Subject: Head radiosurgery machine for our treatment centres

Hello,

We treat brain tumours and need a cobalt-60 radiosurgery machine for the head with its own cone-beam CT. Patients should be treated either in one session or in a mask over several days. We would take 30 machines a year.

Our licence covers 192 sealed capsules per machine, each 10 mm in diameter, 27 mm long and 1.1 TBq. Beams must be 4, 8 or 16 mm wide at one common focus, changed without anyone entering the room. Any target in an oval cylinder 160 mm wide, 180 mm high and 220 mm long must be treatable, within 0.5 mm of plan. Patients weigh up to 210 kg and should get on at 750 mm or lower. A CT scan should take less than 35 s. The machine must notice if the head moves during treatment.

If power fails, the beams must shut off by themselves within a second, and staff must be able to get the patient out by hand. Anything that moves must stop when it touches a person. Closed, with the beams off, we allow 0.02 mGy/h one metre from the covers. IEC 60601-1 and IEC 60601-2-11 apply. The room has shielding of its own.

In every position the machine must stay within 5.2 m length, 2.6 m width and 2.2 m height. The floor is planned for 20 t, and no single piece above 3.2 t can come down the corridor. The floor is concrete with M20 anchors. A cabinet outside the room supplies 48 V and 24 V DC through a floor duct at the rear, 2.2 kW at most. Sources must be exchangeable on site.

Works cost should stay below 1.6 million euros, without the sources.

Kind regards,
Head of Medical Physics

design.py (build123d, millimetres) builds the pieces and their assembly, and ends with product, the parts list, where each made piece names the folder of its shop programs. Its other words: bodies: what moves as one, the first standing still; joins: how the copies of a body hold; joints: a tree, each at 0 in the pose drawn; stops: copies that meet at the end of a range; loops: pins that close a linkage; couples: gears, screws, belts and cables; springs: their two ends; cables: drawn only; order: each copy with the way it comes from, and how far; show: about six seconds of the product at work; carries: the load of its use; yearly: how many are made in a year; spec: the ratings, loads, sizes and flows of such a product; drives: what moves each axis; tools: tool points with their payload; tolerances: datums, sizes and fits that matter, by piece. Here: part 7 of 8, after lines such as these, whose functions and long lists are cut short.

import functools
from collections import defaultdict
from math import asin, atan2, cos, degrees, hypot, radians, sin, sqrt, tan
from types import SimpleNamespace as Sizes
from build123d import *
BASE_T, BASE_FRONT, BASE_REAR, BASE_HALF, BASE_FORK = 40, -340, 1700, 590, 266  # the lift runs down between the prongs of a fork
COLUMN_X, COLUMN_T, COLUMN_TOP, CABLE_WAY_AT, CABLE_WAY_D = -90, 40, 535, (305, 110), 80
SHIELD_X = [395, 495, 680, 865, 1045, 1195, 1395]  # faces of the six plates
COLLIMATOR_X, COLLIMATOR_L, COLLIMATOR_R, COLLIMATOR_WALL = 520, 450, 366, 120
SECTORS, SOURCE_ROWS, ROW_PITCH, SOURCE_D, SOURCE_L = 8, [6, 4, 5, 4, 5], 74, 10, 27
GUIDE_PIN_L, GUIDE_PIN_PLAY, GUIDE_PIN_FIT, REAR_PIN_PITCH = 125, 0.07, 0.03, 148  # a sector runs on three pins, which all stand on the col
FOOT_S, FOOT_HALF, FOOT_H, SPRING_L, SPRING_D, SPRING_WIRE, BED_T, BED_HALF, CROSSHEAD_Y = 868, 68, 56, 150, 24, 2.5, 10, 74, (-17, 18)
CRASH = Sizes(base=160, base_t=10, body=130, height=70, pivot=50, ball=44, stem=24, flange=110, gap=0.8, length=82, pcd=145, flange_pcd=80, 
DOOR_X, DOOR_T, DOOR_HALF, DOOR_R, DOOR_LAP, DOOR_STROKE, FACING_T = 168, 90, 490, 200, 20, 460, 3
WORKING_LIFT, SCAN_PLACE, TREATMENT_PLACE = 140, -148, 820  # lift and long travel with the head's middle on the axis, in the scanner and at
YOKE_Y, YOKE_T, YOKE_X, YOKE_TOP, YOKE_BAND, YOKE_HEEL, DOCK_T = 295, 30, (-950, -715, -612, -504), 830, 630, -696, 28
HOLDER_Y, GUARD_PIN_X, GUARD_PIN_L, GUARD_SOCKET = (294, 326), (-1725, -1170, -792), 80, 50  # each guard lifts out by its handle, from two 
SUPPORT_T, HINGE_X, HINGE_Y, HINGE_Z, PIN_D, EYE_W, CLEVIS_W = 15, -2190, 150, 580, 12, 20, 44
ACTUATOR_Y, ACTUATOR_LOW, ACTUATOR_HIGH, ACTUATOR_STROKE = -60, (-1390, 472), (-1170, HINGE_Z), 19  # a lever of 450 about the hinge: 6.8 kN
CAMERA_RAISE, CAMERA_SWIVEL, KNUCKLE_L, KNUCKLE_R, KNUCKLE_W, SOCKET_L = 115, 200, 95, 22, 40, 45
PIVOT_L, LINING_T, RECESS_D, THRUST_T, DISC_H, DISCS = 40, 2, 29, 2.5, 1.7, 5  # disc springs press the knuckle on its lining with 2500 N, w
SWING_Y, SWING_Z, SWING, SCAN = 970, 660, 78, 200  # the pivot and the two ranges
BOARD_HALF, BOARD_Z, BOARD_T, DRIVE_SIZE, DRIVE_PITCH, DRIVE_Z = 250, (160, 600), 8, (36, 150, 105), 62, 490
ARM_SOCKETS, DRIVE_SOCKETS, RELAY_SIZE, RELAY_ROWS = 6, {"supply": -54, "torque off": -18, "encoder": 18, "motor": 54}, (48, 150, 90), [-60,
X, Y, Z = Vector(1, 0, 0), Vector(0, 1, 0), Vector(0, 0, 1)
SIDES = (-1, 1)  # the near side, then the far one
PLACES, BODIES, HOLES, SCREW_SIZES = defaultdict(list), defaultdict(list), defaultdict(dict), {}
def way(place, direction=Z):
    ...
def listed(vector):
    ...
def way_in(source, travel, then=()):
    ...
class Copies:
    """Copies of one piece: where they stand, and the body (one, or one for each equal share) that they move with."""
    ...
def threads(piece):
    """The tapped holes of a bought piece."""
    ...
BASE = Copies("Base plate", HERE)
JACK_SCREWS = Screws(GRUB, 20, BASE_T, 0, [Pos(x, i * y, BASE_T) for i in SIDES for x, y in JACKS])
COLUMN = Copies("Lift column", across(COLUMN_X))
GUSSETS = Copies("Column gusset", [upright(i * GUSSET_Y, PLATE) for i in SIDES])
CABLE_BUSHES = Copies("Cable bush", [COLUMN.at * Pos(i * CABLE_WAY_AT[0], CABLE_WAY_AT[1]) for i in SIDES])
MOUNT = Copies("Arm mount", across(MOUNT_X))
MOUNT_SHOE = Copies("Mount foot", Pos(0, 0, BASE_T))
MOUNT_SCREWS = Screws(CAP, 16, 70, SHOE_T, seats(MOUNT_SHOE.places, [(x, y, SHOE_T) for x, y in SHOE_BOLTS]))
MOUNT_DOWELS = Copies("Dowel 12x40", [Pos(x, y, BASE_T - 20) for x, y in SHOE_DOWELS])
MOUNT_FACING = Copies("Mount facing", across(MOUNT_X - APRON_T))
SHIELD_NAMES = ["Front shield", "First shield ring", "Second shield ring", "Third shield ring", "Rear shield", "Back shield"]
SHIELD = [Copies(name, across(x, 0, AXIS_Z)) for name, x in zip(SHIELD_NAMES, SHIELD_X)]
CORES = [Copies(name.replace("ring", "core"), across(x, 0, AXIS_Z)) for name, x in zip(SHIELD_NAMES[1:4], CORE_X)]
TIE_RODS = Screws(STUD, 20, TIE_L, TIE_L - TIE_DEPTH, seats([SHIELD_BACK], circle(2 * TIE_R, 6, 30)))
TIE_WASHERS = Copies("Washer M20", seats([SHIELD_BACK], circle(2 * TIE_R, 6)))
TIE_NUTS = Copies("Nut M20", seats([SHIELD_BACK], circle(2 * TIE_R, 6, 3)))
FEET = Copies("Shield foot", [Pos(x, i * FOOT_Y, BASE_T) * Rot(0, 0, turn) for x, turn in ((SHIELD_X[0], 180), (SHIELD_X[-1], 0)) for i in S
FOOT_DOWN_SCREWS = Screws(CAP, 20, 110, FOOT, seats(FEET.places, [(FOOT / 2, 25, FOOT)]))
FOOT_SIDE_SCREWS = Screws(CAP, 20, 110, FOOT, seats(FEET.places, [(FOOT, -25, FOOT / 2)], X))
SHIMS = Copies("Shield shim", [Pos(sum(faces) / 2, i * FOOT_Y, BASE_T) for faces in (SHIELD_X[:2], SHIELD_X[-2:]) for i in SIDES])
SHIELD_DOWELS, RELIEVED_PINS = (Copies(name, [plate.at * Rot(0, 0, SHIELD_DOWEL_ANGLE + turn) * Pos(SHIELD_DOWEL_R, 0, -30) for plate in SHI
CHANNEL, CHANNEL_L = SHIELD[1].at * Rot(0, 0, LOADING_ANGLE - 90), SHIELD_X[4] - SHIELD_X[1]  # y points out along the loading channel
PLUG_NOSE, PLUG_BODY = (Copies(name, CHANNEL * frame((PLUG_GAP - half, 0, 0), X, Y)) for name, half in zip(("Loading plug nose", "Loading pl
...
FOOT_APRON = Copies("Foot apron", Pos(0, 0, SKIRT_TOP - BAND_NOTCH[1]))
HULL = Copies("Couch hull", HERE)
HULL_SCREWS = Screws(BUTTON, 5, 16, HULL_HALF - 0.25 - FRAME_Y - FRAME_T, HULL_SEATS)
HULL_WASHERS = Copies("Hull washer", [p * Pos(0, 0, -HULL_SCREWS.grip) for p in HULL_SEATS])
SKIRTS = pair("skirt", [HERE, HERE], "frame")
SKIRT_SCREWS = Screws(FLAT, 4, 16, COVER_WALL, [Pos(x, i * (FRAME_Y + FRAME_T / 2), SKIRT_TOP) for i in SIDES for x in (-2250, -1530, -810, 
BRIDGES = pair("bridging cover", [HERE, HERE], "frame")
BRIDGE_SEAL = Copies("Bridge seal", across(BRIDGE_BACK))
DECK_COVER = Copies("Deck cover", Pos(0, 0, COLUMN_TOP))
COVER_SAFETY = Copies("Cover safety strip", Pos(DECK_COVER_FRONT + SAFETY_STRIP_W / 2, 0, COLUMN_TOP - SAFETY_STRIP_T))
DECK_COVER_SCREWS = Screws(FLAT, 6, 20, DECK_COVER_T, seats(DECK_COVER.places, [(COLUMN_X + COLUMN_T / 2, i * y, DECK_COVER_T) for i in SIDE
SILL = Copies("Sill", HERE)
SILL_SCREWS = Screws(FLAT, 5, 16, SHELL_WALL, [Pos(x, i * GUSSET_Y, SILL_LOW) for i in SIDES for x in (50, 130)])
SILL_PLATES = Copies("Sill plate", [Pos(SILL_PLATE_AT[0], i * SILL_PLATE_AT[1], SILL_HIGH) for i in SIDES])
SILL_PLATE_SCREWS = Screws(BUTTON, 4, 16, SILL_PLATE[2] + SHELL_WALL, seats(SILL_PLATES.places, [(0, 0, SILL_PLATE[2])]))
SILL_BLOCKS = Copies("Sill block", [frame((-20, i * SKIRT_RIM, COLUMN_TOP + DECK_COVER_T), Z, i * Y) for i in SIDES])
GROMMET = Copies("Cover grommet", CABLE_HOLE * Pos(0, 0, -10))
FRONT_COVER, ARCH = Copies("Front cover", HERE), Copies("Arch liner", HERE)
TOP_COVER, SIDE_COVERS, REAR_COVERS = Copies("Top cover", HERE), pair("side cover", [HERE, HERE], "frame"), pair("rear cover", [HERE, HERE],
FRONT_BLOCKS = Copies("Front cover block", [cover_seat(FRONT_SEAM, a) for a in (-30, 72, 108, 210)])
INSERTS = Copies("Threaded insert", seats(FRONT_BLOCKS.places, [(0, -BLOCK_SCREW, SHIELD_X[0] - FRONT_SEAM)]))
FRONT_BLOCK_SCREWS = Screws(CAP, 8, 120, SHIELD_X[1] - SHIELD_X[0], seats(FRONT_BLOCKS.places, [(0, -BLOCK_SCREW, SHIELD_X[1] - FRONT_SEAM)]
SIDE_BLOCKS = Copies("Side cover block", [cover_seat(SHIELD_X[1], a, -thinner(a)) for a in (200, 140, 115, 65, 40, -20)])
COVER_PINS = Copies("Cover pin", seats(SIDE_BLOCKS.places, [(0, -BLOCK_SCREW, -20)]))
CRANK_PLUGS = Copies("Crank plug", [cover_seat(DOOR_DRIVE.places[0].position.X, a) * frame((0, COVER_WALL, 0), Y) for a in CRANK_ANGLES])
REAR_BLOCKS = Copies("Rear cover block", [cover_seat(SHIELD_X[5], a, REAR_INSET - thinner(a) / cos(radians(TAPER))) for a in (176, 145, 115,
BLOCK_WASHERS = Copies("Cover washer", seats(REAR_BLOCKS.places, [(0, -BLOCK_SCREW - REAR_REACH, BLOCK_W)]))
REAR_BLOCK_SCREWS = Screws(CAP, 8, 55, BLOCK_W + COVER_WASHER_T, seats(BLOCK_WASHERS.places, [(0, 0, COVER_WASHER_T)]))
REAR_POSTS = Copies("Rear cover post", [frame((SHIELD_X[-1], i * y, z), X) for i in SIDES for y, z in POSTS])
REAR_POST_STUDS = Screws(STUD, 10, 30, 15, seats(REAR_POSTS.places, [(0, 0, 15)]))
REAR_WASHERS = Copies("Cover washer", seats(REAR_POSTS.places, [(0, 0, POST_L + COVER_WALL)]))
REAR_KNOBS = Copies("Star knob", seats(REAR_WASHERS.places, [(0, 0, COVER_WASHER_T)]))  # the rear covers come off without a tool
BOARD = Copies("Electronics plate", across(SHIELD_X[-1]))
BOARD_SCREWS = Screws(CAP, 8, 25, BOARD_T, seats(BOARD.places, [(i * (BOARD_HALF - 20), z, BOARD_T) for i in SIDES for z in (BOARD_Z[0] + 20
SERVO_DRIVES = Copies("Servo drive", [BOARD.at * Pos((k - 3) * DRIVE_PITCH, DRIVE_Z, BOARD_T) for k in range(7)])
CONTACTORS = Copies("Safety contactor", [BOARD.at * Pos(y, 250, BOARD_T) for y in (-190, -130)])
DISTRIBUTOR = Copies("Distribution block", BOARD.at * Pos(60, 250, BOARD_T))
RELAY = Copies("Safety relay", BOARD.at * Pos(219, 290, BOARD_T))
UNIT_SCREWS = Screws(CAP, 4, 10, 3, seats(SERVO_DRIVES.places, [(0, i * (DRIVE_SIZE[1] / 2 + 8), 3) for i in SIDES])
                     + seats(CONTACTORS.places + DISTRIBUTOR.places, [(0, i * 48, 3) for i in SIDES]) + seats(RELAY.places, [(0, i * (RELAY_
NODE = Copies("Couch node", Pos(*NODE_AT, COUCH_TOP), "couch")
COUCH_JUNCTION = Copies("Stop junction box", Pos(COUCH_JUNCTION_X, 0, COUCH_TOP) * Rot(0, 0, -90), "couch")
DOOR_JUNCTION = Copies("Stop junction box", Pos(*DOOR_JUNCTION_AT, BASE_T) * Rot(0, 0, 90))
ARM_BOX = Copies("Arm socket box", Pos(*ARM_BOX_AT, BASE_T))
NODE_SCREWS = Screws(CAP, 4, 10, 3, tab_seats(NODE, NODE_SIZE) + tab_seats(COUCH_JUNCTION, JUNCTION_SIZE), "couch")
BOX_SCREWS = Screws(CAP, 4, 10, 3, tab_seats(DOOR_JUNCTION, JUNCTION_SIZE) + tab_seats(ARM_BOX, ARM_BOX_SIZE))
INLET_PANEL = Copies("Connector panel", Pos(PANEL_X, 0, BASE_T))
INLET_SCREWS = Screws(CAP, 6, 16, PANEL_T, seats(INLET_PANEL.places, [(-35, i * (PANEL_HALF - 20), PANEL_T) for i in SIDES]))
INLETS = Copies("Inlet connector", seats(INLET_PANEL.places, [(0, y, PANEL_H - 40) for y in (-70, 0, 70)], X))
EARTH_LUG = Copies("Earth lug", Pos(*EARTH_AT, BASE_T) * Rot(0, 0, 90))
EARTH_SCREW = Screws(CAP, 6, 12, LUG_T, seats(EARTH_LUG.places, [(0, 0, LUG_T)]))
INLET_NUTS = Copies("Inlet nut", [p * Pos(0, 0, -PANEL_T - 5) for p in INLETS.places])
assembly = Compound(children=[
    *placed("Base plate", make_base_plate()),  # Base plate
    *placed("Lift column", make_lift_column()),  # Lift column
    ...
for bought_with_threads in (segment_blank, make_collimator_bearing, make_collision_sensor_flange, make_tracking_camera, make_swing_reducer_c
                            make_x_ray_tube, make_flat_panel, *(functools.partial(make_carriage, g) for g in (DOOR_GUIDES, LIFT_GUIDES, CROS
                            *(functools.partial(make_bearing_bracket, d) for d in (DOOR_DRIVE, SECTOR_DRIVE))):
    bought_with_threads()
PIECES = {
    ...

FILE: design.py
    "Mattress actuator": {"bought": "electric linear actuator 24 V, 10000 N, 3.5 mm/s, self-locking, with safety nut, end switches set to 19 mm", "material": "aluminium", "finish": "#22242a paint", "grams": 2100},
    "Mattress actuator rod": {"bought": "electric linear actuator 24 V, 10000 N, 3.5 mm/s, self-locking, with safety nut, end switches set to 19 mm", "material": "stainless steel", "finish": "stainless steel", "grams": 400},
    "Mattress support": {"folder": "mattress_support", "material": "aluminium 6061-T6", "finish": "aluminium"},
    "Support rib": {"folder": "support_rib", "material": "aluminium 6061-T6", "finish": "aluminium"},
    "Mattress core": {"folder": "mattress_core", "material": "foam", "finish": "grey foam"},
    "Mattress cover": {"folder": "mattress_cover", "material": "leather", "finish": "#979ba3 leather"},
    "Mattress piping": {"bought": "piping cord 4 mm in coated fabric, by the metre", "material": "fabric", "finish": "#3f8fc4 fabric", "grams": 45},
    "Mask adapter": {"folder": "mask_adapter", "material": "PA12", "finish": "#141416 paint"},
    "Horn insert": {"bought": "INSERT M5x10"},
    "Adapter horn": {"folder": "adapter_horn", "material": "aluminium 6061-T6", "finish": "#141416 paint"},
    "Adapter ear": {"folder": "adapter_ear", "material": "stainless steel 420", "finish": "stainless steel"},
    "Marker": {"bought": "reflective marker sphere 11 mm on a post", "material": "PA6", "finish": "#d8d8d0 plastic", "grams": 1},
    "Camera block": {"folder": "camera_block", "material": "aluminium 6061-T6", "finish": "#62666f paint"},
    "Pivot screw": {"bought": "shoulder screw 12 x 40, M10, ISO 7379, 12.9", "material": "alloy steel 12.9", "finish": "blackened steel", "grams": 58, "threads": [{"male": True, "d": 10, "pitch": 1.5, "from": [0, 0, 0], "to": [0, 0, -16]}]},
    "Friction washer": {"bought": "friction washer of clutch lining 12.2 x 40 x 2", "material": "phenolic laminate", "finish": "#3a3028 plastic", "grams": 4},
    "Thrust washer": {"bought": "hardened washer 12.2 x 28 x 2.5", "material": "hardened steel", "finish": "bright steel", "grams": 10},
    "Disc spring": {"bought": "Belleville washer 25 x 12.2 x 1.5, 2930 N, drawn as fitted", "material": "spring steel", "finish": "blackened steel", "grams": 4.4},
    "Stop pin": {"bought": "hardened dowel pin 8 m6 x 30, steel, ISO 8734", "material": "hardened steel, 60 HRC", "finish": "ground steel", "grams": 11.8},
    "Camera knuckle": {"folder": "camera_knuckle", "material": "aluminium 6061-T6", "finish": "#62666f paint"},
    "Camera tube": {"folder": "camera_tube", "material": "stainless steel 304", "finish": "#7d828c paint"},
    "Tube collar": {"folder": "tube_collar", "material": "aluminium 6061-T6", "finish": "#1c1d20 paint"},
    "Swivel stop pin": {"bought": "hardened dowel pin 3 m6 x 12, steel, ISO 8734", "material": "hardened steel, 60 HRC", "finish": "ground steel", "grams": 0.7},
    "Tube plug": {"bought": "tube end plug 32 x 2 with cable hole", "material": "PA6", "finish": "#8b8d92 plastic", "grams": 24},
    "Camera clamp": {"folder": "camera_clamp", "material": "aluminium 6061-T6", "finish": "aluminium"},
    "Thumb screw": {"bought": "knurled thumb screw M6 x 12", "material": "stainless steel", "finish": "stainless steel", "grams": 15, "threads": [{"male": True, "d": 6, "pitch": 1, "from": [0, 0, 0], "to": [0, 0, 12]}]},
    "Tracking camera": {"bought": "stereo infrared tracking camera 24 V 12 W, 20 Hz", "material": "ABS", "finish": "#303236 plastic", "grams": 800, "threads": threads("Tracking camera")},
    "Swing reducer output": {"bought": "cycloidal reducer, hollow shaft, 153 to 1, 1470 N m, with main bearing, seals and input pinion", "material": "alloy steel", "finish": "bright steel", "grams": 15000, "threads": threads("Swing reducer output")},
    "Swing reducer case": {"bought": "cycloidal reducer, hollow shaft, 153 to 1, 1470 N m, with main bearing, seals and input pinion", "material": "alloy steel", "finish": "grey steel", "grams": 15000, "threads": threads("Swing reducer case")},
    "Swing reducer pinion": {"bought": "cycloidal reducer, hollow shaft, 153 to 1, 1470 N m, with main bearing, seals and input pinion", "material": "alloy steel", "finish": "bright steel", "grams": 125},
    "Swing motor": {"bought": "flat servo gear motor 48 V 400 W, 8 to 1, 11 N m at 300 rpm, with power-off brake and absolute encoder", "material": "steel", "finish": "#22242a paint", "grams": 3300},
    "Swing motor shaft": {"bought": "flat servo gear motor 48 V 400 W, 8 to 1, 11 N m at 300 rpm, with power-off brake and absolute encoder", "material": "steel C45", "finish": "steel", "grams": 70, "threads": threads("Swing motor shaft")},
    "Swing frame": {"folder": "swing_frame", "material": "aluminium 6061-T6", "finish": "aluminium"},
    "Scan housing": {"folder": "scan_housing", "material": "aluminium 6061-T6", "finish": "aluminium"},
    "Scan reducer case": {"bought": "strain wave reducer with output bearing and flanged hollow input, size 45, ratio 160, rated 402 N m", "material": "alloy steel", "finish": "grey steel", "grams": 6800},
    "Scan reducer output": {"bought": "strain wave reducer with output bearing and flanged hollow input, size 45, ratio 160, rated 402 N m", "material": "bearing steel", "finish": "bright steel", "grams": 2000, "threads": threads("Scan reducer output")},
    "Scan reducer input": {"bought": "strain wave reducer with output bearing and flanged hollow input, size 45, ratio 160, rated 402 N m", "material": "alloy steel", "finish": "bright steel", "grams": 860, "threads": threads("Scan reducer input")},
    "Scan rotor shaft": {"folder": "scan_rotor_shaft", "material": "steel C45", "finish": "blackened steel"},
    "Scan stator": {"bought": "frameless torque motor 115 x 25, bore 72, 4.3 N m, 48 V", "material": "electrical steel", "finish": "copper", "grams": 950},
    "Scan rotor": {"bought": "frameless torque motor 115 x 25, bore 72, 4.3 N m, 48 V", "material": "steel", "finish": "nickel", "grams": 350},
    "Scan brake": {"bought": "hollow-shaft spring-applied brake 5 N m, 24 V, bore 72", "material": "steel", "finish": "blackened steel", "grams": 1100},
    "Scan brake hub": {"bought": "hollow-shaft spring-applied brake 5 N m, 24 V, bore 72", "material": "steel", "finish": "steel", "grams": 250},
    "Brake hub pin": {"bought": "ISO2338 4x12"},
    "Scan encoder": {"bought": "hollow-shaft multi-turn absolute encoder 5 V, bore 72", "material": "aluminium", "finish": "black plastic", "grams": 120},
    "Scan encoder ring": {"bought": "hollow-shaft multi-turn absolute encoder 5 V, bore 72", "material": "steel", "finish": "steel", "grams": 60},
    "Cable guide tube": {"folder": "cable_guide_tube", "material": "PA12", "finish": "white plastic"},
    "Swing arm shell": {"folder": "swing_arm_shell", "material": "ABS V0", "finish": "#565a66 paint"},
    "Swing arm back": {"folder": "swing_arm_back", "material": "ABS V0", "finish": "#565a66 paint"},
    "Scan cap": {"folder": "scan_cap", "material": "ABS V0", "finish": "#565a66 paint"},
    "Cover spacer": {"bought": "spacer sleeve 10 x 5.3 x 14", "material": "aluminium", "finish": "aluminium", "grams": 2},
    "Shell spacer": {"bought": "spacer sleeve 12 x 5.5 x 6", "material": "aluminium", "finish": "aluminium", "grams": 1.5},
    "Hub post": {"folder": "hub_post", "material": "aluminium 6061-T6", "finish": "aluminium"},
    "Swing safety strip": {"bought": "safety switching strip 40 x 3 x 850, self-adhesive, four-wire 24 V, trips at 25 N", "material": "rubber EPDM", "finish": "#565a66 rubber", "grams": 130},
    "Park switch": {"bought": "coded magnetic safety switch 12 x 45, 24 V, two channels, reach 6 mm", "material": "stainless steel", "finish": "stainless steel", "grams": 22},
    "Park magnet": {"bought": "coded magnet 10 x 3 for a safety switch", "material": "stainless steel", "finish": "nickel", "grams": 2},
    "Arm stop pin": {"bought": "hardened dowel pin 20 m6 x 70, steel, ISO 8734", "material": "hardened steel, 60 HRC", "finish": "ground steel", "grams": 171},

    "C-arm spine": {"folder": "c_arm_spine", "material": "aluminium 6061-T6", "finish": "aluminium"},
    "C-arm cheek": {"folder": "c_arm_cheek", "material": "aluminium 6061-T6", "finish": "aluminium"},
    "Scan stop block": {"folder": "scan_stop_block", "material": "mild steel S235", "finish": "zinc steel"},
    "X-ray tube": {"bought": "X-ray tube with generator in one housing, 90 kV, 0.6 mm focal spot, 48 V", "material": "steel", "finish": "#b9a85f paint", "grams": 14000, "threads": threads("X-ray tube")},
    "Beam filter": {"folder": "beam_filter", "material": "aluminium 6061-T6", "finish": "aluminium"},
    "Detector shelf": {"folder": "detector_shelf", "material": "aluminium 6061-T6", "finish": "aluminium"},
    "Flat panel": {"bought": "flat-panel X-ray detector 780 x 720 pixels, 24 V 30 W", "material": "aluminium", "finish": "#55585e paint", "grams": 6500, "threads": threads("Flat panel")},
    "C-arm back": {"folder": "c_arm_back", "material": "ABS V0", "finish": "#e4e4dd paint"},
    "C-arm shell": {"folder": "c_arm_shell", "material": "ABS V0", "finish": "#e4e4dd paint"},
    "Shell tab": {"folder": "shell_tab", "material": "ABS V0", "finish": "white plastic"},
    "Detector hood": {"folder": "detector_hood", "material": "ABS V0", "finish": "#e4e4dd paint"},
    "Hood post": {"folder": "hood_post", "material": "ABS V0", "finish": "white plastic"},
    "Detector window": {"folder": "detector_window", "material": "ABS V0", "finish": "#33373c plastic"},
    "Window post": {"folder": "window_post", "material": "aluminium 6061-T6", "finish": "aluminium"},
    "Near C-arm safety strip": {"bought": "safety switching strip 40 x 3 x 1010, cut to shape, right hand, self-adhesive, four-wire 24 V, trips at 25 N", "material": "rubber EPDM", "finish": "#e4e4dd rubber", "grams": 155},
    "Far C-arm safety strip": {"bought": "safety switching strip 40 x 3 x 1010, cut to shape, left hand, self-adhesive, four-wire 24 V, trips at 25 N", "material": "rubber EPDM", "finish": "#e4e4dd rubber", "grams": 155},
    "Hood safety edge": {"bought": "safety switching edge, angle profile 43 x 28 x 1100, curved, self-adhesive, four-wire 24 V, trips at 25 N", "material": "rubber EPDM", "finish": "#e4e4dd rubber", "grams": 250},
    "Skirt frame": {"folder": "skirt_frame", "material": "mild steel S235", "finish": "#4a4f58 paint"},
    "Foot band": {"folder": "foot_band", "material": "ABS V0", "finish": "#e4e4dd paint"},
    "Foot apron": {"folder": "foot_apron", "material": "ABS V0", "finish": "#62666f paint"},
    "Couch hull": {"folder": "couch_hull", "material": "ABS V0", "finish": "#3e4856 paint"},
    "Hull washer": {"bought": "rubber washer 5.5 x 16 x 3", "material": "rubber", "finish": "black rubber", "grams": 0.7},
    "Near skirt": {"folder": "near_skirt", "material": "ABS V0", "finish": "#e4e4dd paint"},
    "Far skirt": {"folder": "far_skirt", "material": "ABS V0", "finish": "#e4e4dd paint"},
    "Near bridging cover": {"folder": "near_bridging_cover", "material": "ABS V0", "finish": "#e4e4dd paint"},
    "Far bridging cover": {"folder": "far_bridging_cover", "material": "ABS V0", "finish": "#e4e4dd paint"},
    "Bridge seal": {"folder": "bridge_seal", "material": "rubber EPDM", "finish": "#45464a rubber"},
    "Deck cover": {"folder": "deck_cover", "material": "aluminium 5052-H32", "finish": "#a9abae paint"},
    "Cover safety strip": {"bought": "safety switching strip 40 x 3 x 742, self-adhesive, four-wire 24 V, trips at 25 N", "material": "rubber EPDM", "finish": "#2e2e31 rubber", "grams": 115},
    "Sill": {"folder": "sill", "material": "ABS V0", "finish": "#e4e4dd paint"},
    "Sill plate": {"folder": "sill_plate", "material": "stainless steel 304", "finish": "stainless steel"},
    "Sill block": {"folder": "sill_block", "material": "PA12", "finish": "#3c3d40 paint"},
    "Cover grommet": {"bought": "rubber cable bush 40 x 34 x 14", "material": "rubber", "finish": "grey rubber", "grams": 6},
    "Front cover": {"folder": "front_cover", "material": "ABS V0", "finish": "#e4e4dd paint"},
    "Arch liner": {"folder": "arch_liner", "material": "ABS V0", "finish": "#e4e4dd paint"},
    "Top cover": {"folder": "top_cover", "material": "ABS V0", "finish": "#e4e4dd paint"},
    "Near side cover": {"folder": "near_side_cover", "material": "ABS V0", "finish": "#e4e4dd paint"},
    "Far side cover": {"folder": "far_side_cover", "material": "ABS V0", "finish": "#e4e4dd paint"},
    "Crank plug": {"bought": "rubber blanking plug for a 40 mm hole", "material": "rubber", "finish": "#e4e4dd rubber", "grams": 14},
    "Near rear cover": {"folder": "near_rear_cover", "material": "ABS V0", "finish": "#e4e4dd paint"},
    "Far rear cover": {"folder": "far_rear_cover", "material": "ABS V0", "finish": "#e4e4dd paint"},
    "Front cover block": {"folder": "front_cover_block", "material": "PA12", "finish": "white plastic"},
    "Threaded insert": {"bought": "INSERT M8x12"},
    "Side cover block": {"folder": "side_cover_block", "material": "PA12", "finish": "white plastic"},
    "Cover pin": {"bought": "ISO2338 10x40"},
    "Rear cover block": {"folder": "rear_cover_block", "material": "PA12", "finish": "white plastic"},
    "Cover washer": {"bought": "large washer ISO 7093 M8, 8.4 x 24 x 2", "material": "stainless steel", "finish": "stainless steel", "grams": 6},
    "Rear cover post": {"folder": "rear_cover_post", "material": "aluminium 6061-T6", "finish": "aluminium"},
    "Electronics plate": {"folder": "electronics_plate", "material": "aluminium 6061-T6", "finish": "aluminium"},
    "Servo drive": {"bought": "digital servo drive 48 V 15 A with field bus, safe torque off and brake output", "material": "aluminium", "finish": "#2b3f66 paint", "grams": 550},
    "Safety contactor": {"bought": "two-pole safety contactor 48 V DC 50 A with mirror contact, coil 24 V", "material": "PA6", "finish": "#c8c8c4 plastic", "grams": 520},
    "Distribution block": {"bought": "fused distribution block for 48 V and two 24 V rails, with field bus hub, 24 keyed sockets", "material": "PA6", "finish": "#8c9096 plastic", "grams": 700},
    "Safety relay": {"bought": "configurable safety relay 24 V, 24 two-channel inputs, two monitored contactor outputs, 8 two-channel safe outputs", "material": "PA6", "finish": "#d9b310 plastic", "grams": 650},
    "Couch node": {"bought": "field bus node 24 V with separately fed 8 A motor output, encoder and key inputs", "material": "PA6", "finish": "#2b3f66 plastic", "grams": 240},
    "Stop junction box": {"bought": "passive junction box, 8 keyed M12 sockets wired through to one trunk socket", "material": "PA6", "finish": "#d9b310 plastic", "grams": 260},
    "Arm socket box": {"bought": "coupling box, 6 keyed M23 sockets on each side, 30 A", "material": "aluminium", "finish": "#8c9096 paint", "grams": 900},
    "Connector panel": {"folder": "connector_panel", "material": "mild steel S235", "finish": "zinc steel"},
    "Inlet connector": {"bought": "keyed circular bulkhead connector M32, 60 A", "material": "zinc", "finish": "nickel", "grams": 130, "threads": [{"male": True, "d": 32, "pitch": 1.5, "from": [0, 0, 0], "to": [0, 0, -22]}]},
    "Earth lug": {"bought": "bare ring terminal 6 mm2, M6", "material": "copper, tinned", "finish": "tin", "grams": 2.1},
    "Inlet nut": {"bought": "panel nut M32x1.5", "material": "brass", "finish": "nickel", "grams": 13, "threads": [{"male": False, "d": 32, "pitch": 1.5, "from": [0, 0, 0], "to": [0, 0, 5]}]},
    **{name: {"bought": f"{kind} M{d}x{length}"} for name, (kind, d, length) in SCREW_SIZES.items()},
}

# ======== Joins
def joined(pieces, hosts, how):
    """Each copy of pieces with the host whose share it is."""
    names = [name for host in hosts for name in host.names] if isinstance(hosts, list) else hosts.names
    return [[name, names[k * len(names) // len(pieces.names)], how] for k, name in enumerate(pieces.names)]


SCREW_DRIVES = [LIFT_DRIVE, CROSS_DRIVE, LONG_DRIVE, DOOR_DRIVE, SECTOR_DRIVE]
DRUM_COVERS = [SIDE_COVERS[0], TOP_COVER, SIDE_COVERS[1]]

JOINS = [join for pieces, hosts, how in [
    (COLUMN, BASE, "weld"), (GUSSETS, BASE, "weld"), (GUSSETS, COLUMN, "weld"), (MOUNT, MOUNT_SHOE, "weld"), (WEBS, BACK_PLATE, "weld"),
    *((core, ring, "weld") for core, ring in zip(CORES, SHIELD[1:])), (SHIMS, BASE, "rests"), (RELIEVED_PINS, SHIELD[:5], "press"), (STOP_DOWELS, BASE, "press"),
    (ROD_BUSHES, DRIVE_FEET, "press"), (NOSE_BUSHES, SECTOR, "press"), (HEEL_BUSHES, SECTOR, "press"), (GUIDE_PINS, INNER_SHIELD, "press"), (REAR_PINS, FACEPLATE, "press"),
    (SHIELD_DOWELS, SHIELD[:5], "press"), (SEGMENT_DOWELS, FACEPLATE, "press"), (RING_INNER_DOWELS, FACEPLATE, "press"), (INNER_DOWELS, INNER_SHIELD, "press"), (MOUNT_DOWELS, MOUNT_SHOE, "press"),
    (RING_OUTER_DOWELS, SHIELD[4], "press"), (HINGE_CUPS, HINGE_BLOCKS, "press"), (PINS, CLEVISES, "press"), (LOW_DOWEL, LOW_CLEVIS, "press"), (STOP_PIN, CAMERA_MOUNT, "press"),
    (SWIVEL_PIN, COLLARS.share(1, 2), "press"), (COVER_PINS, SHIELD[0], "press"), (TUBE_PLUG, CAMERA_TUBE, "press"),
    (DOCK_STOPS, DOCK_ARMS, "press"), (BRACKET_DOWELS, COLUMN, "press"), (LIFT_DOWELS, BACK_PLATE, "press"), (LONG_DOWELS, LONG_DRIVE.housing, "press"),
    (GUARD_PINS, CARRIERS, "press"), (HUB_KEY, ROTOR_SHAFT, "press"), (SWING_STOP, MOUNT, "press"), (SWING_ENDS, SWING_FRAME, "press"), (SCAN_STOP, SWING_FRAME, "press"), (PIPING, MATTRESS, "sew"),
    (INSERTS, FRONT_BLOCKS, "press"), (HORN_INSERTS, ADAPTER, "press"),  # the inserts are melted in
    (CRANK_PLUGS, SIDE_COVERS, "press"), (MOUNT_FACING, MOUNT, "glue"), (CABLE_BUSHES, COLUMN, "glue"), (GROMMET, FRONT_COVER, "glue"),
    *((d.buffers, [c.share(k, len(d.places)) for k in range(len(d.places)) for c in (d.bracket, d.support)], "glue") for d in SCREW_DRIVES),
    (LIFT_DRIVE.scale, COLUMN, "glue"), (CROSS_DRIVE.scale, TABLE, "glue"), (LONG_DRIVE.scale, DECK, "glue"), (SECTOR_DRIVE.scale, BEDS, "glue"),
    (DOOR_FACINGS, DOOR_SLABS, "glue"), (DOOR_EDGES, DOOR_SLABS, "glue"), (LAP_EDGE, DOOR_BACKS[0], "glue"), (DOOR_STRIPS, DOOR_SLABS, "glue"), (RAIL_BANDS, SIDE_RAILS, "glue"), (HANDLES, GUARDS, "glue"),
    (RAIL_ENDS, SIDE_RAILS, "glue"), *((strip, COUCH, "glue") for strip in SIDE_SAFETY), (APRON_EDGES, APRONS, "glue"), (OUT_SWITCHES, DECK_RIBS, "glue"),
    (FOOT_SAFETY, FOOT_END, "glue"), (DECK_SAFETY, DECK, "glue"), (COVER_SAFETY, DECK_COVER, "glue"), (FOOT_APRON, FOOT_BAND, "glue"),
    (FOAM, SUPPORT, "rests"), (MATTRESS, FOAM, "glue"), (ADAPTER, MATTRESS, "rests"), (MARKERS, HORNS, "glue"), (CAMERA_TUBE, KNUCKLE, "glue"), (COLLARS, CAMERA_TUBE, "glue"),
    (SCAN_STATOR, SCAN_HOUSING, "glue"), (SCAN_ROTOR, ROTOR_SHAFT, "glue"), (BRAKE_HUB, ROTOR_SHAFT, "glue"), (ENCODER_RING, ROTOR_SHAFT, "glue"),
    (SCAN_CAP, SWING_COVER, "glue"), (SHELL_TAB, ARM_SHELL, "glue"), (HOOD_POSTS, HOOD, "glue"),
    (PARK_SWITCH, MOUNT, "glue"), (PARK_TARGET, CYCLO_CASE, "glue"), (SWING_STRIPS, SWING_SHELL, "glue"), *((strip, ARM_SHELL, "glue") for strip in ARM_STRIPS), (HOOD_SAFETY, HOOD, "glue"),
    *((bridge, skirt_panel, "glue") for bridge, skirt_panel in zip(BRIDGES, SKIRTS)), (BRIDGE_SEAL, BRIDGES[0], "glue"), (SILL_BLOCKS, DECK_COVER, "glue"),
    (ARCH, FRONT_COVER, "glue"), (FRONT_BLOCKS, FRONT_COVER, "glue"), (SIDE_BLOCKS, DRUM_COVERS, "glue"), (REAR_BLOCKS, DRUM_COVERS, "glue"),
] for join in joined(pieces, hosts, how)]


# ======== Joints and drives
def hinge(name, on, at, axis, **more):
    return {"name": name, "type": "hinge", "on": on, "moves": name, "at": listed(at), "axis": listed(axis), **more}


JOINTS, STOPS, COUPLES, DRIVES = [], [], [], []
for drive, on, slides, force, peak, speed, more in [  # N and mm/s, from the motor's torque, its gear and the screw's lead
    (LIFT_DRIVE, "frame", ["lift"], 15000, 21000, 8, {}),  # rated by the screw
    (CROSS_DRIVE, "lift", ["cross"], 10000, 10000, 16, {}),
    (LONG_DRIVE, "cross", ["couch"], 1700, 3400, 125, {"after": {"far door": DOOR_STROKE, "near door": DOOR_STROKE, "lift": WORKING_LIFT}}),
    (DOOR_DRIVE, "frame", DOOR_BODIES, 225, 225, 100, {}),  # the clutch slips here; the doors close at 40 mm/s, and their brakes stop each within 4 mm of a touch on an edge
    (SECTOR_DRIVE, "frame", SECTOR_BODIES, 565, 900, 30, {}),  # the card limits the peak
]:
    ends = [-drive.travelled, drive.stroke - drive.travelled]
    for k, (name, place) in enumerate(zip(slides, drive.places)):
        spindle = f"{drive.name.lower()} screw" if len(slides) == 1 else f"{name} screw"
        JOINTS += [{**hinge(name, on, place.position, way(place), range=ends, **more), "type": "slide"}, hinge(spindle, on, place.position, way(place))]
        STOPS += [{"joint": name, "at": end, "between": [drive.nut.names[k], drive.buffers.names[2 * k + n]]} for n, end in enumerate(ends)]
        COUPLES.append({"follows": spindle, "drive": name, "ratio": -360 / drive.s.lead, "between": [drive.screw.names[k], drive.nut.names[k]], "unit": True})
        DRIVES.append({"joint": name, "by": [drive.motor.names[k], drive.shaft.names[k]], "rated": force, "peak": peak, "speed": speed, "brake": drive is not SECTOR_DRIVE})

JOINTS += [
    hinge("swing arm", "frame", SWING_AT.position, X, range=[0, SWING], after={"couch": SCAN_PLACE, "lift": WORKING_LIFT}), hinge("swing rotor", "swing arm", SWING_MOTOR_AT.position, X),
    hinge("c-arm", "swing arm", SCAN_AT.position, X, range=[0, SCAN], after={"couch": SCAN_PLACE, "lift": WORKING_LIFT, "swing arm": SWING}), hinge("scan rotor", "swing arm", SCAN_AT.position, X),
    hinge("mattress", "couch", (HINGE_X, 0, HINGE_Z), -Y), hinge("actuator", "couch", LOW_PIN, -Y),
    {**hinge("actuator rod", "actuator", LOW_PIN, way(ACTUATOR.at), range=[0, ACTUATOR_STROKE]), "type": "slide"},
    hinge("camera arm", "couch", CAMERA_PIVOT.position, Y, range=[0, CAMERA_RAISE], holds_by=[LINING.name, KNUCKLE.name]),
    hinge("camera", "camera arm", CAMERA_CLAMP.at.position, -Y, range=[0, CAMERA_SWIVEL], after={"camera arm": CAMERA_RAISE}, holds_by=[THUMB_SCREW.name, CAMERA_TUBE.name]),
    {**hinge("collision cap", "frame", (CRASH_SENSOR.at * Pos(0, 0, CRASH.pivot)).position, X, range=[-CRASH.tilt, CRASH.tilt], holds_by=[CRASH_SENSOR.name, CRASH_FLANGE.name]), "type": "ball"},
    *({**hinge(name, "couch", pin.position, Z, range=[0, YOKE_TOP + DOCK_T - YOKE_BAND + GUARD_SOCKET], comes_out=True), "type": "slide"} for name, pin in zip(GUARD_BODIES, GUARD_PINS.places[1::3])),
]
STOPS += [{"joint": "camera arm", "at": CAMERA_RAISE, "between": [KNUCKLE.name, STOP_PIN.name]}, {"joint": "camera arm", "at": 0, "between": [COLLARS.name, SIDE_RAILS[1].name]},
          *({"joint": "camera", "at": at, "between": [CAMERA_CLAMP.name, SWIVEL_PIN.name]} for at in (0, CAMERA_SWIVEL)),
          *({"joint": name, "at": 0, "between": [CARRIERS.names[k], HOLDERS.names[k]]} for k, name in enumerate(GUARD_BODIES))]
COUPLES += [{"follows": "swing rotor", "drive": "swing arm", "ratio": 153, "between": [CYCLO_PINION.name, CYCLO_CASE.name], "unit": True},
            {"follows": "scan rotor", "drive": "c-arm", "ratio": -160, "between": [WAVE_INPUT.name, WAVE_OUTPUT.name], "unit": True}]
DRIVES += [{"joint": "swing arm", "by": [SWING_MOTOR.name, SWING_SHAFT.name], "rated": 1350, "peak": 2700, "speed": 11, "brake": True},
           {"joint": "c-arm", "by": [SCAN_STATOR.name, SCAN_ROTOR.name], "rated": 402, "peak": 880, "speed": 7, "brake": True},
           {"joint": "actuator rod", "by": [ACTUATOR.name, ACTUATOR_ROD.name], "rated": 10000, "peak": 10000, "speed": 3.5, "brake": True}]


# ======== Order of assembly
OVER_THE_COLUMN = (-100 * X, 200 * Z)  # what goes on the shield's face comes down behind the lift column


def first(*copies):
    return [{"put": [name for c in copies for name in c.names]}]


def together(copies, source, travel):
    return [{"put": [name for c in copies for name in c.names], **way_in(source, travel)}]


def aside(name, steps, source, travel, *then):
    """A group that is built on the bench and then put in."""
    return [{"group": name, "steps": steps}, {"put": ["@" + name], **way_in(source, travel, then)}]


def drive_steps(drive, k=0):
    """Everything that is threaded on one ball screw."""
    count = len(drive.places)
    d = Sizes(**{name: c.share(k, count) for name, c in vars(drive).items() if isinstance(c, Copies)})
    along, s = way(drive.places[k]), drive.s
    steps = first(d.screw, d.nut) + d.housing.put(along, drive.thread + drive.crank + 40) + d.nut_screws.drive() + d.buffers.share(0, 2).put(-along, 100) + d.buffers.share(1, 2).put(along, drive.crank + 40)
    steps += together([d.bracket, d.race], -along, s.length) + d.lock.put(-along, s.length) + (d.key.put(Y, 40, own=True) if s.keyed else [])
    steps += d.coupling.put(-along, s.length) + together([d.motor, d.shaft], -along, 60) + d.motor_screws.drive() + d.set_screws.put(Z, 60, own=True)
    return steps + d.support.put(along, drive.crank + 30) + (d.head.put(X, 20, own=True) + d.head_screws.drive() if hasattr(d, "head") else [])


def fitted_drive(drive, k=0, *then):
    count = len(drive.places)
    return aside(f"{drive.name} drive {k + 1}", drive_steps(drive, k), way(drive.places[k], Y), 100, *then) + drive.bracket_screws.share(k, count).drive() + drive.support_screws.share(k, count).drive()


def guide_steps(guide, source, travel, *then):
    """The rails are screwed down, and the carriages run on from one end."""
    ranked = sorted(range(len(guide.carriage.names)), key=lambda k: round(guide.carriage.places[k].position.dot(source)))
    return guide.rail.put(Z, 40, own=True) + guide.rail_screws.drive(*then) + [step for k in ranked for step in guide.carriage.share(k, len(ranked)).put(source, travel)]


def fixed(copies, source, travel, *screws, own=False):
    return copies.put(source, travel, own) + [step for s in screws for step in s.drive()]


def sector_steps(k):
    one = lambda copies: copies.share(k, SECTORS)
    along = way(SLIDES[k])
    steps = first(one(SECTOR)) + one(SOURCES).put(Z, 60, own=True) + one(NOSE_BUSHES).put(along, 40) + one(HEEL_BUSHES).put(-along, 40)
    return aside(f"Sector {k + 1}", steps, along, 100, way(SLIDES[k], -Y) * 250)


def rod_steps(k):
    one = lambda copies: copies.share(k, 2 * SECTORS)
    along = way(SHAFT_LINES[k])
    steps = first(one(SHAFTS)) + one(SHAFT_STUDS).put(along, 20) + one(ROD_STUDS).put(-along, 20) + one(RODS).put(-along, 20)
    return aside(f"Sector rod {k + 1}", steps, -along, 480)


def shield_steps(k, *more):
    """A plate of the shield with the dowels for the next one."""
    return aside(SHIELD_NAMES[k], first(SHIELD[k]) + (CORES[k - 1].put(X, 210) if 0 < k < 4 else []) + SHIELD_DOWELS.share(k, 5).put(X, 40) + RELIEVED_PINS.share(k, 5).put(X, 40) + [*more], X if k else Z, 50)


def sector_drive_steps(k):
    one = lambda copies: copies.share(k, SECTORS)
    along, out = way(SLIDES[k]), way(BEDS.places[k])
    bed = aside(f"Sector bed {k + 1}", first(one(BEDS)) + one(SECTOR_DRIVE.scale).put(-out, 10), out, 30)
    steps = drive_steps(SECTOR_DRIVE, k) + bed + one(SECTOR_DRIVE.bracket_screws).drive() + one(SECTOR_DRIVE.support_screws).drive() + fixed(one(SENSORS), -out, 40, one(SENSOR_SCREWS)) + one(CARD_SPACERS).put(out, 10) + fixed(one(CARDS), out, 20, one(CARD_SCREWS))
    steps += one(PULL_KNOBS).put(-out, 25)
    return aside(f"Sector drive {k + 1}", steps, -along, 250) + one(BED_SCREWS).drive() + one(ROD_SCREWS).drive()


def door_steps(k):
    one = lambda copies: copies.share(k, 2)
    steps = first(one(DOOR_SLABS)) + one(DOOR_SHIMS).put(X, 10) + fixed(DOOR_BACKS[k], X, 50, one(DOOR_SLAB_SCREWS)) + one(DOOR_FACINGS).put(-X, 10) + one(DOOR_EDGES).put(-X, 40) + one(DOOR_STRIPS).put(-X, 10)
    steps += fixed(REBATE_BAR, Y, 10, REBATE_BAR_SCREWS) if k else LAP_EDGE.put(-Y, 20)
    return aside(DOOR_BODIES[k], steps, -X, 12, SIDES[1 - k] * 1000 * Y) + one(DOOR_GUIDES.carriage_screws).drive(*OVER_THE_COLUMN) + one(DOOR_HOUSING_SCREWS).drive()

def guard_steps(k, out):
    one = lambda copies: copies.share(k, 2)
    steps = first(one(CARRIERS)) + one(GUARD_PINS).put(-Z, 40) + one(GUARDS).put(out, 10) + fixed(one(GUARD_STRIPS), out, 10, one(GUARD_SCREWS)) + fixed(one(GUARD_BRACKETS), out, 10, one(BRACKET_SCREWS), one(SHOULDER_SCREWS))
    return aside(GUARD_BODIES[k], steps + HANDLES.share(2 * k, 4).put(out, 10) + HANDLES.share(2 * k + 1, 4).put(-out, 10), Z, 320)


def dock_steps(k, out):
    one = lambda copies: copies.share(k, 2)
    steps = first(DOCK_ARMS[k]) + fixed(one(LATCHES), Z, 20, one(LATCH_SCREWS)) + one(DOCK_STOPS).put(Z, 20) + one(DOCK_SWITCHES).put(-Z, 40) + one(DOCK_CLAMPS).put(Z, 25) + fixed(one(KEYPADS), out, 20, one(KEYPAD_SCREWS))
    return aside(DOCK_ARMS[k].piece, steps, Z, 20)


def horn_steps(k, out):
    one = lambda copies: copies.share(k, 2)
    return aside(f"Horn {k + 1}", first(one(HORNS)) + fixed(one(EARS), out, 10, one(EAR_SCREWS)) + one(MARKERS).put(out, 15), out, 20) + one(HORN_SCREWS).drive()


def both(step_of):
    """The steps of the near side, then of the far one; step_of takes the side's number and the way out from it."""
    return [step for k, side in enumerate(SIDES) for step in step_of(k, side * Y)]


def drum_steps(k, source):
    cover, one = DRUM_COVERS[k], lambda copies: copies.share(k, 3)
    return aside(cover.piece, first(cover) + one(SIDE_BLOCKS).put(-Y, 80, own=True) + one(REAR_BLOCKS).put(-Y, 80, own=True), X, 22, 700 * source) + one(BLOCK_WASHERS).put(X, 300) + one(REAR_BLOCK_SCREWS).put(X, 300)


ORDER = [
    *first(BASE), *COLUMN.put(Z, 50), *GUSSETS.put(Z, 50), *CABLE_BUSHES.put(-X, 50), *JACK_SCREWS.drive(), *SHIMS.put(Z, 10),
    # shield, sectors and collimator
    *shield_steps(0, *COVER_PINS.put(X, 30), *fixed(CHANNEL_BARS.share(0, 2), X, 10, CHANNEL_BAR_SCREWS.share(0, 2))), *(step for k in (1, 2, 3) for step in shield_steps(k)), *shield_steps(4, *RING_OUTER_DOWELS.put(-X, 30), *fixed(CHANNEL_BARS.share(1, 2), -X, 10, CHANNEL_BAR_SCREWS.share(1, 2))),
    *aside("Collimator", [*first(FACEPLATE), *SEGMENT_DOWELS.put(-X, 30), *RING_INNER_DOWELS.put(X, 30), *REAR_PINS.put(-Z, 40, own=True),
                          *(step for k in range(SECTORS) for step in COLLIMATOR.share(k, SECTORS).put(-X, COLLIMATOR_L + 30)), *SEGMENT_SCREWS.drive(), *fixed(RING, X, 40, RING_INNER_SCREWS),
                          *(step for k in range(SECTORS) for step in sector_steps(k)),
                          *aside("Inner shield", first(INNER_SHIELD) + INNER_DOWELS.put(X, 30), -X, 40), *INNER_SHIELD_SCREWS.drive(), *GUIDE_PINS.put(Z, GUIDE_PIN_L + 10, own=True),
                          *together([CRASH_SENSOR, CRASH_FLANGE], -X, 500), *CRASH_SCREWS.drive()], -X, 530, 40 * Z, -200 * X), *RING_OUTER_SCREWS.drive(),
    *(step for k in range(SECTORS) for step in MOUTH.share(k, SECTORS).put(-X, 150)), *MOUTH_SCREWS.drive(*OVER_THE_COLUMN), *fixed(DOOR_FRAME, -X, 50, DOOR_FRAME_SCREWS), *fixed(COLLISION_CAP, -X, 560, COLLISION_CAP_SCREWS),
    *aside("Loading plug", first(PLUG_NOSE) + PLUG_BODY.put(X, 20, own=True) + fixed(PLUG_LID, Z, 20, PLUG_TIES, own=True), way(CHANNEL, Y), 700), *PLUG_SCREWS.drive(),
    *SHIELD[5].put(X, 50), *TIE_RODS.drive(), *TIE_WASHERS.put(X, 35), *TIE_NUTS.put(X, 35), *fixed(FEET, Z, 100, FOOT_DOWN_SCREWS, FOOT_SIDE_SCREWS),
    *LOCK_ROD.put(X, LOCK_L + 10), *fixed(KEEPER, X, 20, KEEPER_SCREWS),
    # electrics
    *fixed(BOARD, X, 20, BOARD_SCREWS), *SERVO_DRIVES.put(X, 30), *CONTACTORS.put(X, 30), *DISTRIBUTOR.put(X, 30), *RELAY.put(X, 30), *UNIT_SCREWS.drive(),
    *DOOR_JUNCTION.put(Z, 30), *fixed(ARM_BOX, Z, 30, BOX_SCREWS),
    *fixed(INLET_PANEL, Z, 20, INLET_SCREWS), *INLETS.put(X, 30), *INLET_NUTS.put(-X, 30), *fixed(EARTH_LUG, Z, 10, EARTH_SCREW),
    # sector drives
    *(step for k in range(2 * SECTORS) for step in rod_steps(k)),
    *(step for k in range(SECTORS) for step in aside(f"Drive foot {k + 1}", first(DRIVE_FEET.share(k, SECTORS)) + ROD_BUSHES.share(k, SECTORS).put(-Z, 40, own=True), -way(SLIDES[k]), 220)),
    *DRIVE_FOOT_SCREWS.drive(), *SPRINGS.put(-Z, SPRING_L + 10, own=True), *(step for k in range(SECTORS) for step in sector_drive_steps(k)),
    # doors
    *guide_steps(DOOR_GUIDES, Y, 1150, *OVER_THE_COLUMN), *BRACKET_PADS.put(-X, 40), *SUPPORT_PADS.put(-X, 40), *DOOR_SWITCHES.put(-X, 20, then=OVER_THE_COLUMN), *DOOR_SWITCH_SCREWS.drive(*OVER_THE_COLUMN),
    *fitted_drive(DOOR_DRIVE, 1, 1800 * Z), *fitted_drive(DOOR_DRIVE, 0), *door_steps(0), *door_steps(1),
    # the beam stop comes down in front of the doors, the front cover slides on level, and the imaging arm is bolted on in front of it
    *STOP_DOWELS.put(Z, 30), *STOP_STUDS.drive(), *STOP_POSTS.put(-X, 30), *fixed(BEAM_STOP, Z, 1800, STOP_SCREWS), *SILL.put(Z, 100), *SILL_SCREWS.drive(100 * Z, -200 * X), *fixed(SILL_PLATES, Z, 10, SILL_PLATE_SCREWS),
    *aside("Front cover", first(FRONT_COVER) + ARCH.put(X, 200) + FRONT_BLOCKS.put(X, 100) + INSERTS.put(X, 20) + GROMMET.put(Z, 20, own=True), -X, 800), *FRONT_BLOCK_SCREWS.drive(),
    *aside("Imaging arm", [
        *first(SWING_FRAME), *SWING_ENDS.put(X, 75), *SCAN_STOP.put(-X, 75), *together([CYCLO_CASE, CYCLO_OUTPUT], X, 100), *CYCLO_CASE_SCREWS.drive(),
        *aside("Swing drive", first(SWING_MOTOR, SWING_SHAFT) + fixed(CYCLO_PINION, X, 30, PINION_SCREW), -X, 40), *SWING_MOTOR_SCREWS.drive(),
        *aside("Scan joint", [*first(SCAN_HOUSING), *SCAN_STATOR.put(-X, 120), *aside("Scan shaft", [*first(WAVE_CASE, WAVE_OUTPUT, WAVE_INPUT), *fixed(ROTOR_SHAFT, X, 20, ROTOR_SCREWS), *SCAN_ROTOR.put(X, 80), *HUB_KEY.put(Z, 15, own=True)], -X, 140),
                              *WAVE_SCREWS.drive()], -X, 100), *SCAN_HOUSING_SCREWS.drive(),
        *together([BRAKE, BRAKE_HUB], X, 40), *together([ENCODER, ENCODER_RING], X, 20), *fixed(GUIDE_TUBE, X, 170, BRAKE_SCREWS),
        *HUB_STUDS.put(-X, 15), *HUB_POSTS.put(-X, 15), *SHELL_SPACERS.put(-X, 10), *fixed(SWING_SHELL, -X, 240, SWING_SHELL_SCREWS, HUB_SCREWS),
        *COVER_SPACERS.put(X, 10), *fixed(SWING_COVER, X, 50, SWING_COVER_SCREWS), *SCAN_CAP.put(X, 70),
        *aside("C-arm frame", [*first(SPINE), *CHEEKS.share(0, 2).put(-Y, 40), *XRAY.put(Y, 40), *CHEEKS.share(1, 2).put(Y, 40), *CHEEK_SCREWS.drive(), *XRAY_SCREWS.drive(),
                               *fixed(SCAN_BLOCKS, X, 60, SCAN_BLOCK_SCREWS), *fixed(FILTER, Z, 20, FILTER_SCREWS), *fixed(ARM_COVER, X, 40, ARM_COVER_SCREWS)], -X, 120), *SPINE_SCREWS.drive(),
        *aside("C-arm shell", first(ARM_SHELL) + SHELL_TAB.put(X, 20), -X, 480), *ARM_SHELL_SCREWS.drive(), *SHELL_TAB_SCREWS.drive(),
        *aside("Detector", first(SHELF) + fixed(PANEL, -Z, 20, PANEL_SCREWS) + fixed(WINDOW_POSTS, -Z, 60, WINDOW_POST_SCREWS), Z, 80), *SHELF_SCREWS.drive(),
        *aside("Hood", first(HOOD) + HOOD_POSTS.put(-Z, 100), Z, 120), *HOOD_SCREWS.drive(-80 * Z, -400 * X), *fixed(WINDOW, -Z, 20, WINDOW_SCREWS),
        *HOOD_SAFETY.put(-X, 380), *both(lambda k, out: ARM_STRIPS[k].put(out, 10)), *SWING_STRIPS.put(Z, 10, own=True), *PARK_TARGET.put(X, 10),
        *aside("Arm mount", first(MOUNT_SHOE) + MOUNT_DOWELS.put(-Z, 30) + MOUNT.put(Z, 20) + MOUNT_FACING.put(-X, 10) + PARK_SWITCH.put(X, 60) + SWING_STOP.put(-X, 80), X, 100), *CYCLO_OUTPUT_SCREWS.drive()], Z, 30, -600 * X), *MOUNT_SCREWS.drive(),

    # couch stages
    *RAIL_SPACERS.put(-X, 20), *guide_steps(LIFT_GUIDES, Z, 560), *LIFT_DRIVE.scale.put(-X, 10), *BRACKET_DOWELS.put(-X, 30), *aside("Lift drive", drive_steps(LIFT_DRIVE), -X, 400), *LIFT_DRIVE.bracket_screws.drive(), *LIFT_DRIVE.support_screws.drive(),
    *aside("Lift bracket", first(BACK_PLATE) + WEBS.put(-X, 20) + LIFT_DOWELS.put(X, 30), -X, 50), *LIFT_GUIDES.carriage_screws.drive(), *LIFT_HOUSING_SCREWS.drive(),
    *aside("Lift table", first(TABLE) + CROSS_DRIVE.scale.put(-Z, 10) + fitted_drive(CROSS_DRIVE), Z, 150), *TABLE_SCREWS.drive(),
    *guide_steps(CROSS_GUIDES, Y, 520), *aside("Deck", first(DECK) + fixed(DECK_RIBS, Z, 20, DECK_RIB_SCREWS) + OUT_SWITCHES.put(Z, 50) + DECK_SAFETY.put(-Z, 10), Z, 20),
    *CROSS_GUIDES.carriage_screws.drive(), *CROSS_HOUSING_SCREWS.drive(), *both(lambda k, out: APRONS.share(k, 2).put(out, 10)), *APRON_SCREWS.drive(),
    *APRON_EDGES.put(Z, 40), *fixed(HEAD_APRON, X, 10, HEAD_APRON_SCREWS),
    *guide_steps(LONG_GUIDES, -X, 1100), *LONG_DRIVE.scale.put(Z, 10), *fitted_drive(LONG_DRIVE), *LONG_DOWELS.put(Z, 30), *RISERS.put(Z, 10), *LID_STUDS.drive(), *LID_POSTS.put(Z, 15), *fixed(LID, Z, 20, LID_SCREWS),
    # couch covers
    *both(lambda k, out: SKIRT_FRAMES.share(k, 2).put(out, 20)), *SKIRT_FRAME_SCREWS.drive(), *fixed(FOOT_BAND, -X, 100, FOOT_BAND_SCREWS), *FOOT_APRON.put(Z, 40),
    *both(lambda k, out: HULL_WASHERS.share(k, 2).put(out, 10)), *fixed(HULL, -X, 2100, HULL_SCREWS), *aside("Deck cover", first(DECK_COVER) + COVER_SAFETY.put(-Z, 10), Z, 20), *DECK_COVER_SCREWS.drive(),
    # housing covers
    *drum_steps(1, Z), *drum_steps(0, -Y), *drum_steps(2, Y), *CRANK_PLUGS.put(Z, 20, own=True), *REAR_POST_STUDS.drive(), *REAR_POSTS.put(X, 20), *both(lambda k, out: REAR_COVERS[k].put(X, 700)), *REAR_WASHERS.put(X, 10), *REAR_KNOBS.put(X, 25),
    *aside("Near skirt", first(SKIRTS[0]) + BRIDGES[0].put(-Y, 20) + BRIDGE_SEAL.put(X, 20), -Y, 60), *SKIRTS[1].put(Z, 520), *BRIDGES[1].put(-X, 100), *SKIRT_SCREWS.drive(), *SILL_BLOCKS.put(Z, 20),
    # couch top
    *aside("Couch top", [*first(COUCH), *fixed(YOKES, Z, 20, YOKE_SCREWS), *fixed(HOLDERS, Z, 20, HOLDER_SCREWS), *COUCH_JUNCTION.put(Z, 20), *fixed(NODE, Z, 20, NODE_SCREWS), *both(lambda k, out: SIDE_SAFETY[k].put(-Z, 10)),
                         *aside("Actuator", first(LOW_CLEVIS) + together([ACTUATOR, ACTUATOR_ROD], -Z, 80) + LOW_DOWEL.put(Y, 50), -Z, 130), *LOW_CLEVIS_SCREWS.drive()], Z, 100),
    *LONG_GUIDES.carriage_screws.drive(), *LONG_HOUSING_SCREWS.drive(),
    *both(lambda k, out: aside(f"Hinge {k + 1}", first(HINGE_BLOCKS.share(k, 2)) + together([HINGE_CUPS.share(k, 2), HINGE_NEEDLES.share(k, 2)], out, 20), Z, 40)), *HINGE_SCREWS.drive(),
    *aside("Mattress support", first(SUPPORT) + fixed(CLEVISES, -Z, 20, CLEVIS_SCREWS) + fixed(SUPPORT_RIBS, -Z, 20, SUPPORT_RIB_SCREWS), Z, 150),
    *both(lambda k, out: PINS.share(k, 3).put(out, 300)), *PINS.share(2, 3).put(Y, 50, then=[900 * X, 500 * Z]),
    *both(lambda k, out: aside(SIDE_RAILS[k].piece, first(SIDE_RAILS[k]) + RAIL_BANDS.share(k, 2).put(X, 800) + fixed(RAIL_CAPS.share(k, 2), X, 20, RAIL_CAP_SCREWS.share(k, 2))
                               + RAIL_ENDS.share(k, 2).put(X, 20), out, 60)),
    *SIDE_RAIL_SCREWS.drive(), *aside("Foot end", first(FOOT_END) + FOOT_SAFETY.put(-Z, 10), -X, 60), *FOOT_END_SCREWS.drive(), *FOOT_END_UPPER_SCREWS.drive(),
    *FOAM.put(Z, 20), *MATTRESS.put(Z, 70), *PIPING.put(Z, 20),
    *both(dock_steps), *DOCK_ARM_SCREWS.drive(), *both(guard_steps),
    *aside("Camera block", first(CAMERA_MOUNT) + STOP_PIN.put(-Y, 30), Y, 40), *CAMERA_MOUNT_SCREWS.drive(), *LINING.put(-Y, 10),
    *aside("Camera arm", [*first(CAMERA_TUBE), *COLLARS.share(0, 2).put(X, 460), *COLLARS.share(1, 2).put(-Y, 80), *SWIVEL_PIN.put(-Y, 15), *KNUCKLE.put(X, 60),
                          *aside("Camera", first(CAMERA) + fixed(CAMERA_CLAMP, Z, 20, CAMERA_SCREWS), -Y, 60), *TUBE_PLUG.put(-Y, 30), *THUMB_SCREW.put(Z, 20)], Z, 150),
    *THRUST_WASHER.put(-Y, 20), *(step for k in range(DISCS) for step in DISC_SPRINGS.share(k, DISCS).put(-Y, 20)), *PIVOT_SCREW.put(-Y, 65),
    *aside("Mask adapter", first(ADAPTER) + HORN_INSERTS.put(Z, 15, own=True) + both(horn_steps), Z, 50),
]

# ======== Cables
# Supply: the cabinet with its battery stands outside the room and is left out. Its three cables end at the connector panel.
#   inlet 1: 48 V 40 A, through the first pole of both safety contactors and the distribution block to the seven servo drives (15 A each) and the X-ray generator (12 A); its earth core goes to a lug on the base
#   inlet 2: 24 V 40 A, which parts into two rails; two pairs bring the console's stop and the room door to the safety relay
#     motor rail, 34 A: through the second pole of both contactors and the block to the servo cards' bridges (3.2 A each) and the mattress actuator (8 A)
#     logic rail, 6 A: straight to the block, for the safety relay, the logic of cards, drives and couch node, all sensors and encoders, panel and camera
#   inlet 3: field bus and image data
# Stop: the safety relay alone feeds both contactors' coils, and reads their mirror contacts. Wired to it on two channels, past the field bus, are the console's stop, the room door,
#   the collision sensor, the couch's junction box (both stop keys, three switching strips, both dock switches) with the deck's strip in its trunk, the deck cover's strip and the aprons' two edges, the two couch
#   position switches, the doors' junction box (three switching edges, four switches), the imaging arm's five strips and its park switch.
#   A stop drops both contactors, and with them the 48 V and the motor rail. The brakes of doors, lift, cross, long, swing and scan close, and the springs draw the sectors home,
#   where the home sensors and encoders, still fed, see them arrive. The relay also drops them if a door is off its shut switch and the room door is open.
# Interlock: each drive has its own safe-torque-off line from the relay, and its brake closes without it.
#   long: only with the arm parked; and, once the couch has left its position switches (120 in, with the head 175 short of the doors), only with both doors at their open switches and both ears clamped
#   doors, swing and scan: only with the couch on its position switches; lift and cross: only with the arm parked
# Without power: the rear covers come off by their knobs and each sector has a pull knob; a lever lifts the long motor's brake, and the couch is pulled out by its foot end; a crank shuts the doors, as their clutches slip.
# Servo drives 1 to 7: near door, far door, cross, lift, long, swing, scan. Each has one hybrid cable for motor, encoder and brake, and one from the safety relay; cross and lift have a third for the linear encoder.
# Servo cards 1 to 8: each has one cable of both 24 V rails and field bus, drives its sector's motor and reads the motor's encoder, the linear encoder and the home sensor.
# Couch node: one cable of both 24 V rails and field bus. It drives the mattress actuator, and reads the keypads' other keys, the long encoder and the camera.
# The imaging arm's six cables unplug at a socket box on the base.
def cable(d, *route):
    """A route is a run of points; a body's name carries the points that follow it."""
    body, points = "frame", []
    for item in route:
        if isinstance(item, str):
            body = item
        else:
            points.append((body, Vector(item)))
    heading = lambda k: (points[min(k + 1, len(points) - 1)][1] - points[max(k - 1, 0)][1]).normalized()
    return {"d": d, "finish": "black rubber", "through": [[carrier, listed(point), listed(heading(k))] for k, (carrier, point) in enumerate(points)]}


def on(place, *points):
    return [(place * Pos(p)).position for p in points]


def socket(place, x, y, depth):
    """Two points that lead straight out of a socket."""
    return on(place, (x, y, depth + 12), (x, y, depth + 22))


def hub(k, row):
    return socket(DISTRIBUTOR.at, 20 * k - 110, 22 * row, 50)


def drive_socket(k, use):
    return socket(SERVO_DRIVES.places[k], 0, DRIVE_SOCKETS[use], DRIVE_SIZE[2])


def tunnel(start, y, z):
    """From a socket down to the floor, and forward under the shield."""
    x, high = start[1].X + 35 + (z - BASE_T) / 2, start[1].Z
    return [*start, (x, start[1].Y, high - 50), (x + 20, y, min(high - 90, 170)), (x - 60, y, z), (SHIELD_X[-1], y, z), (SHIELD_X[4], y, z), (SHIELD_X[1], y, z), (SHIELD_X[0] - 10, y, z)]


def column_way(side, k):
    """Round a gusset and through a hole in the lift column; k is the place in the bundle."""
    y, z = side * (290 + 15 * (k % 3)), 100 + 18 * (k // 3)
    return [(230, y - side * 70, z - 15), (60, y, z), (COLUMN_X + COLUMN_T, y, z), (COLUMN_X - 100, y, z)]
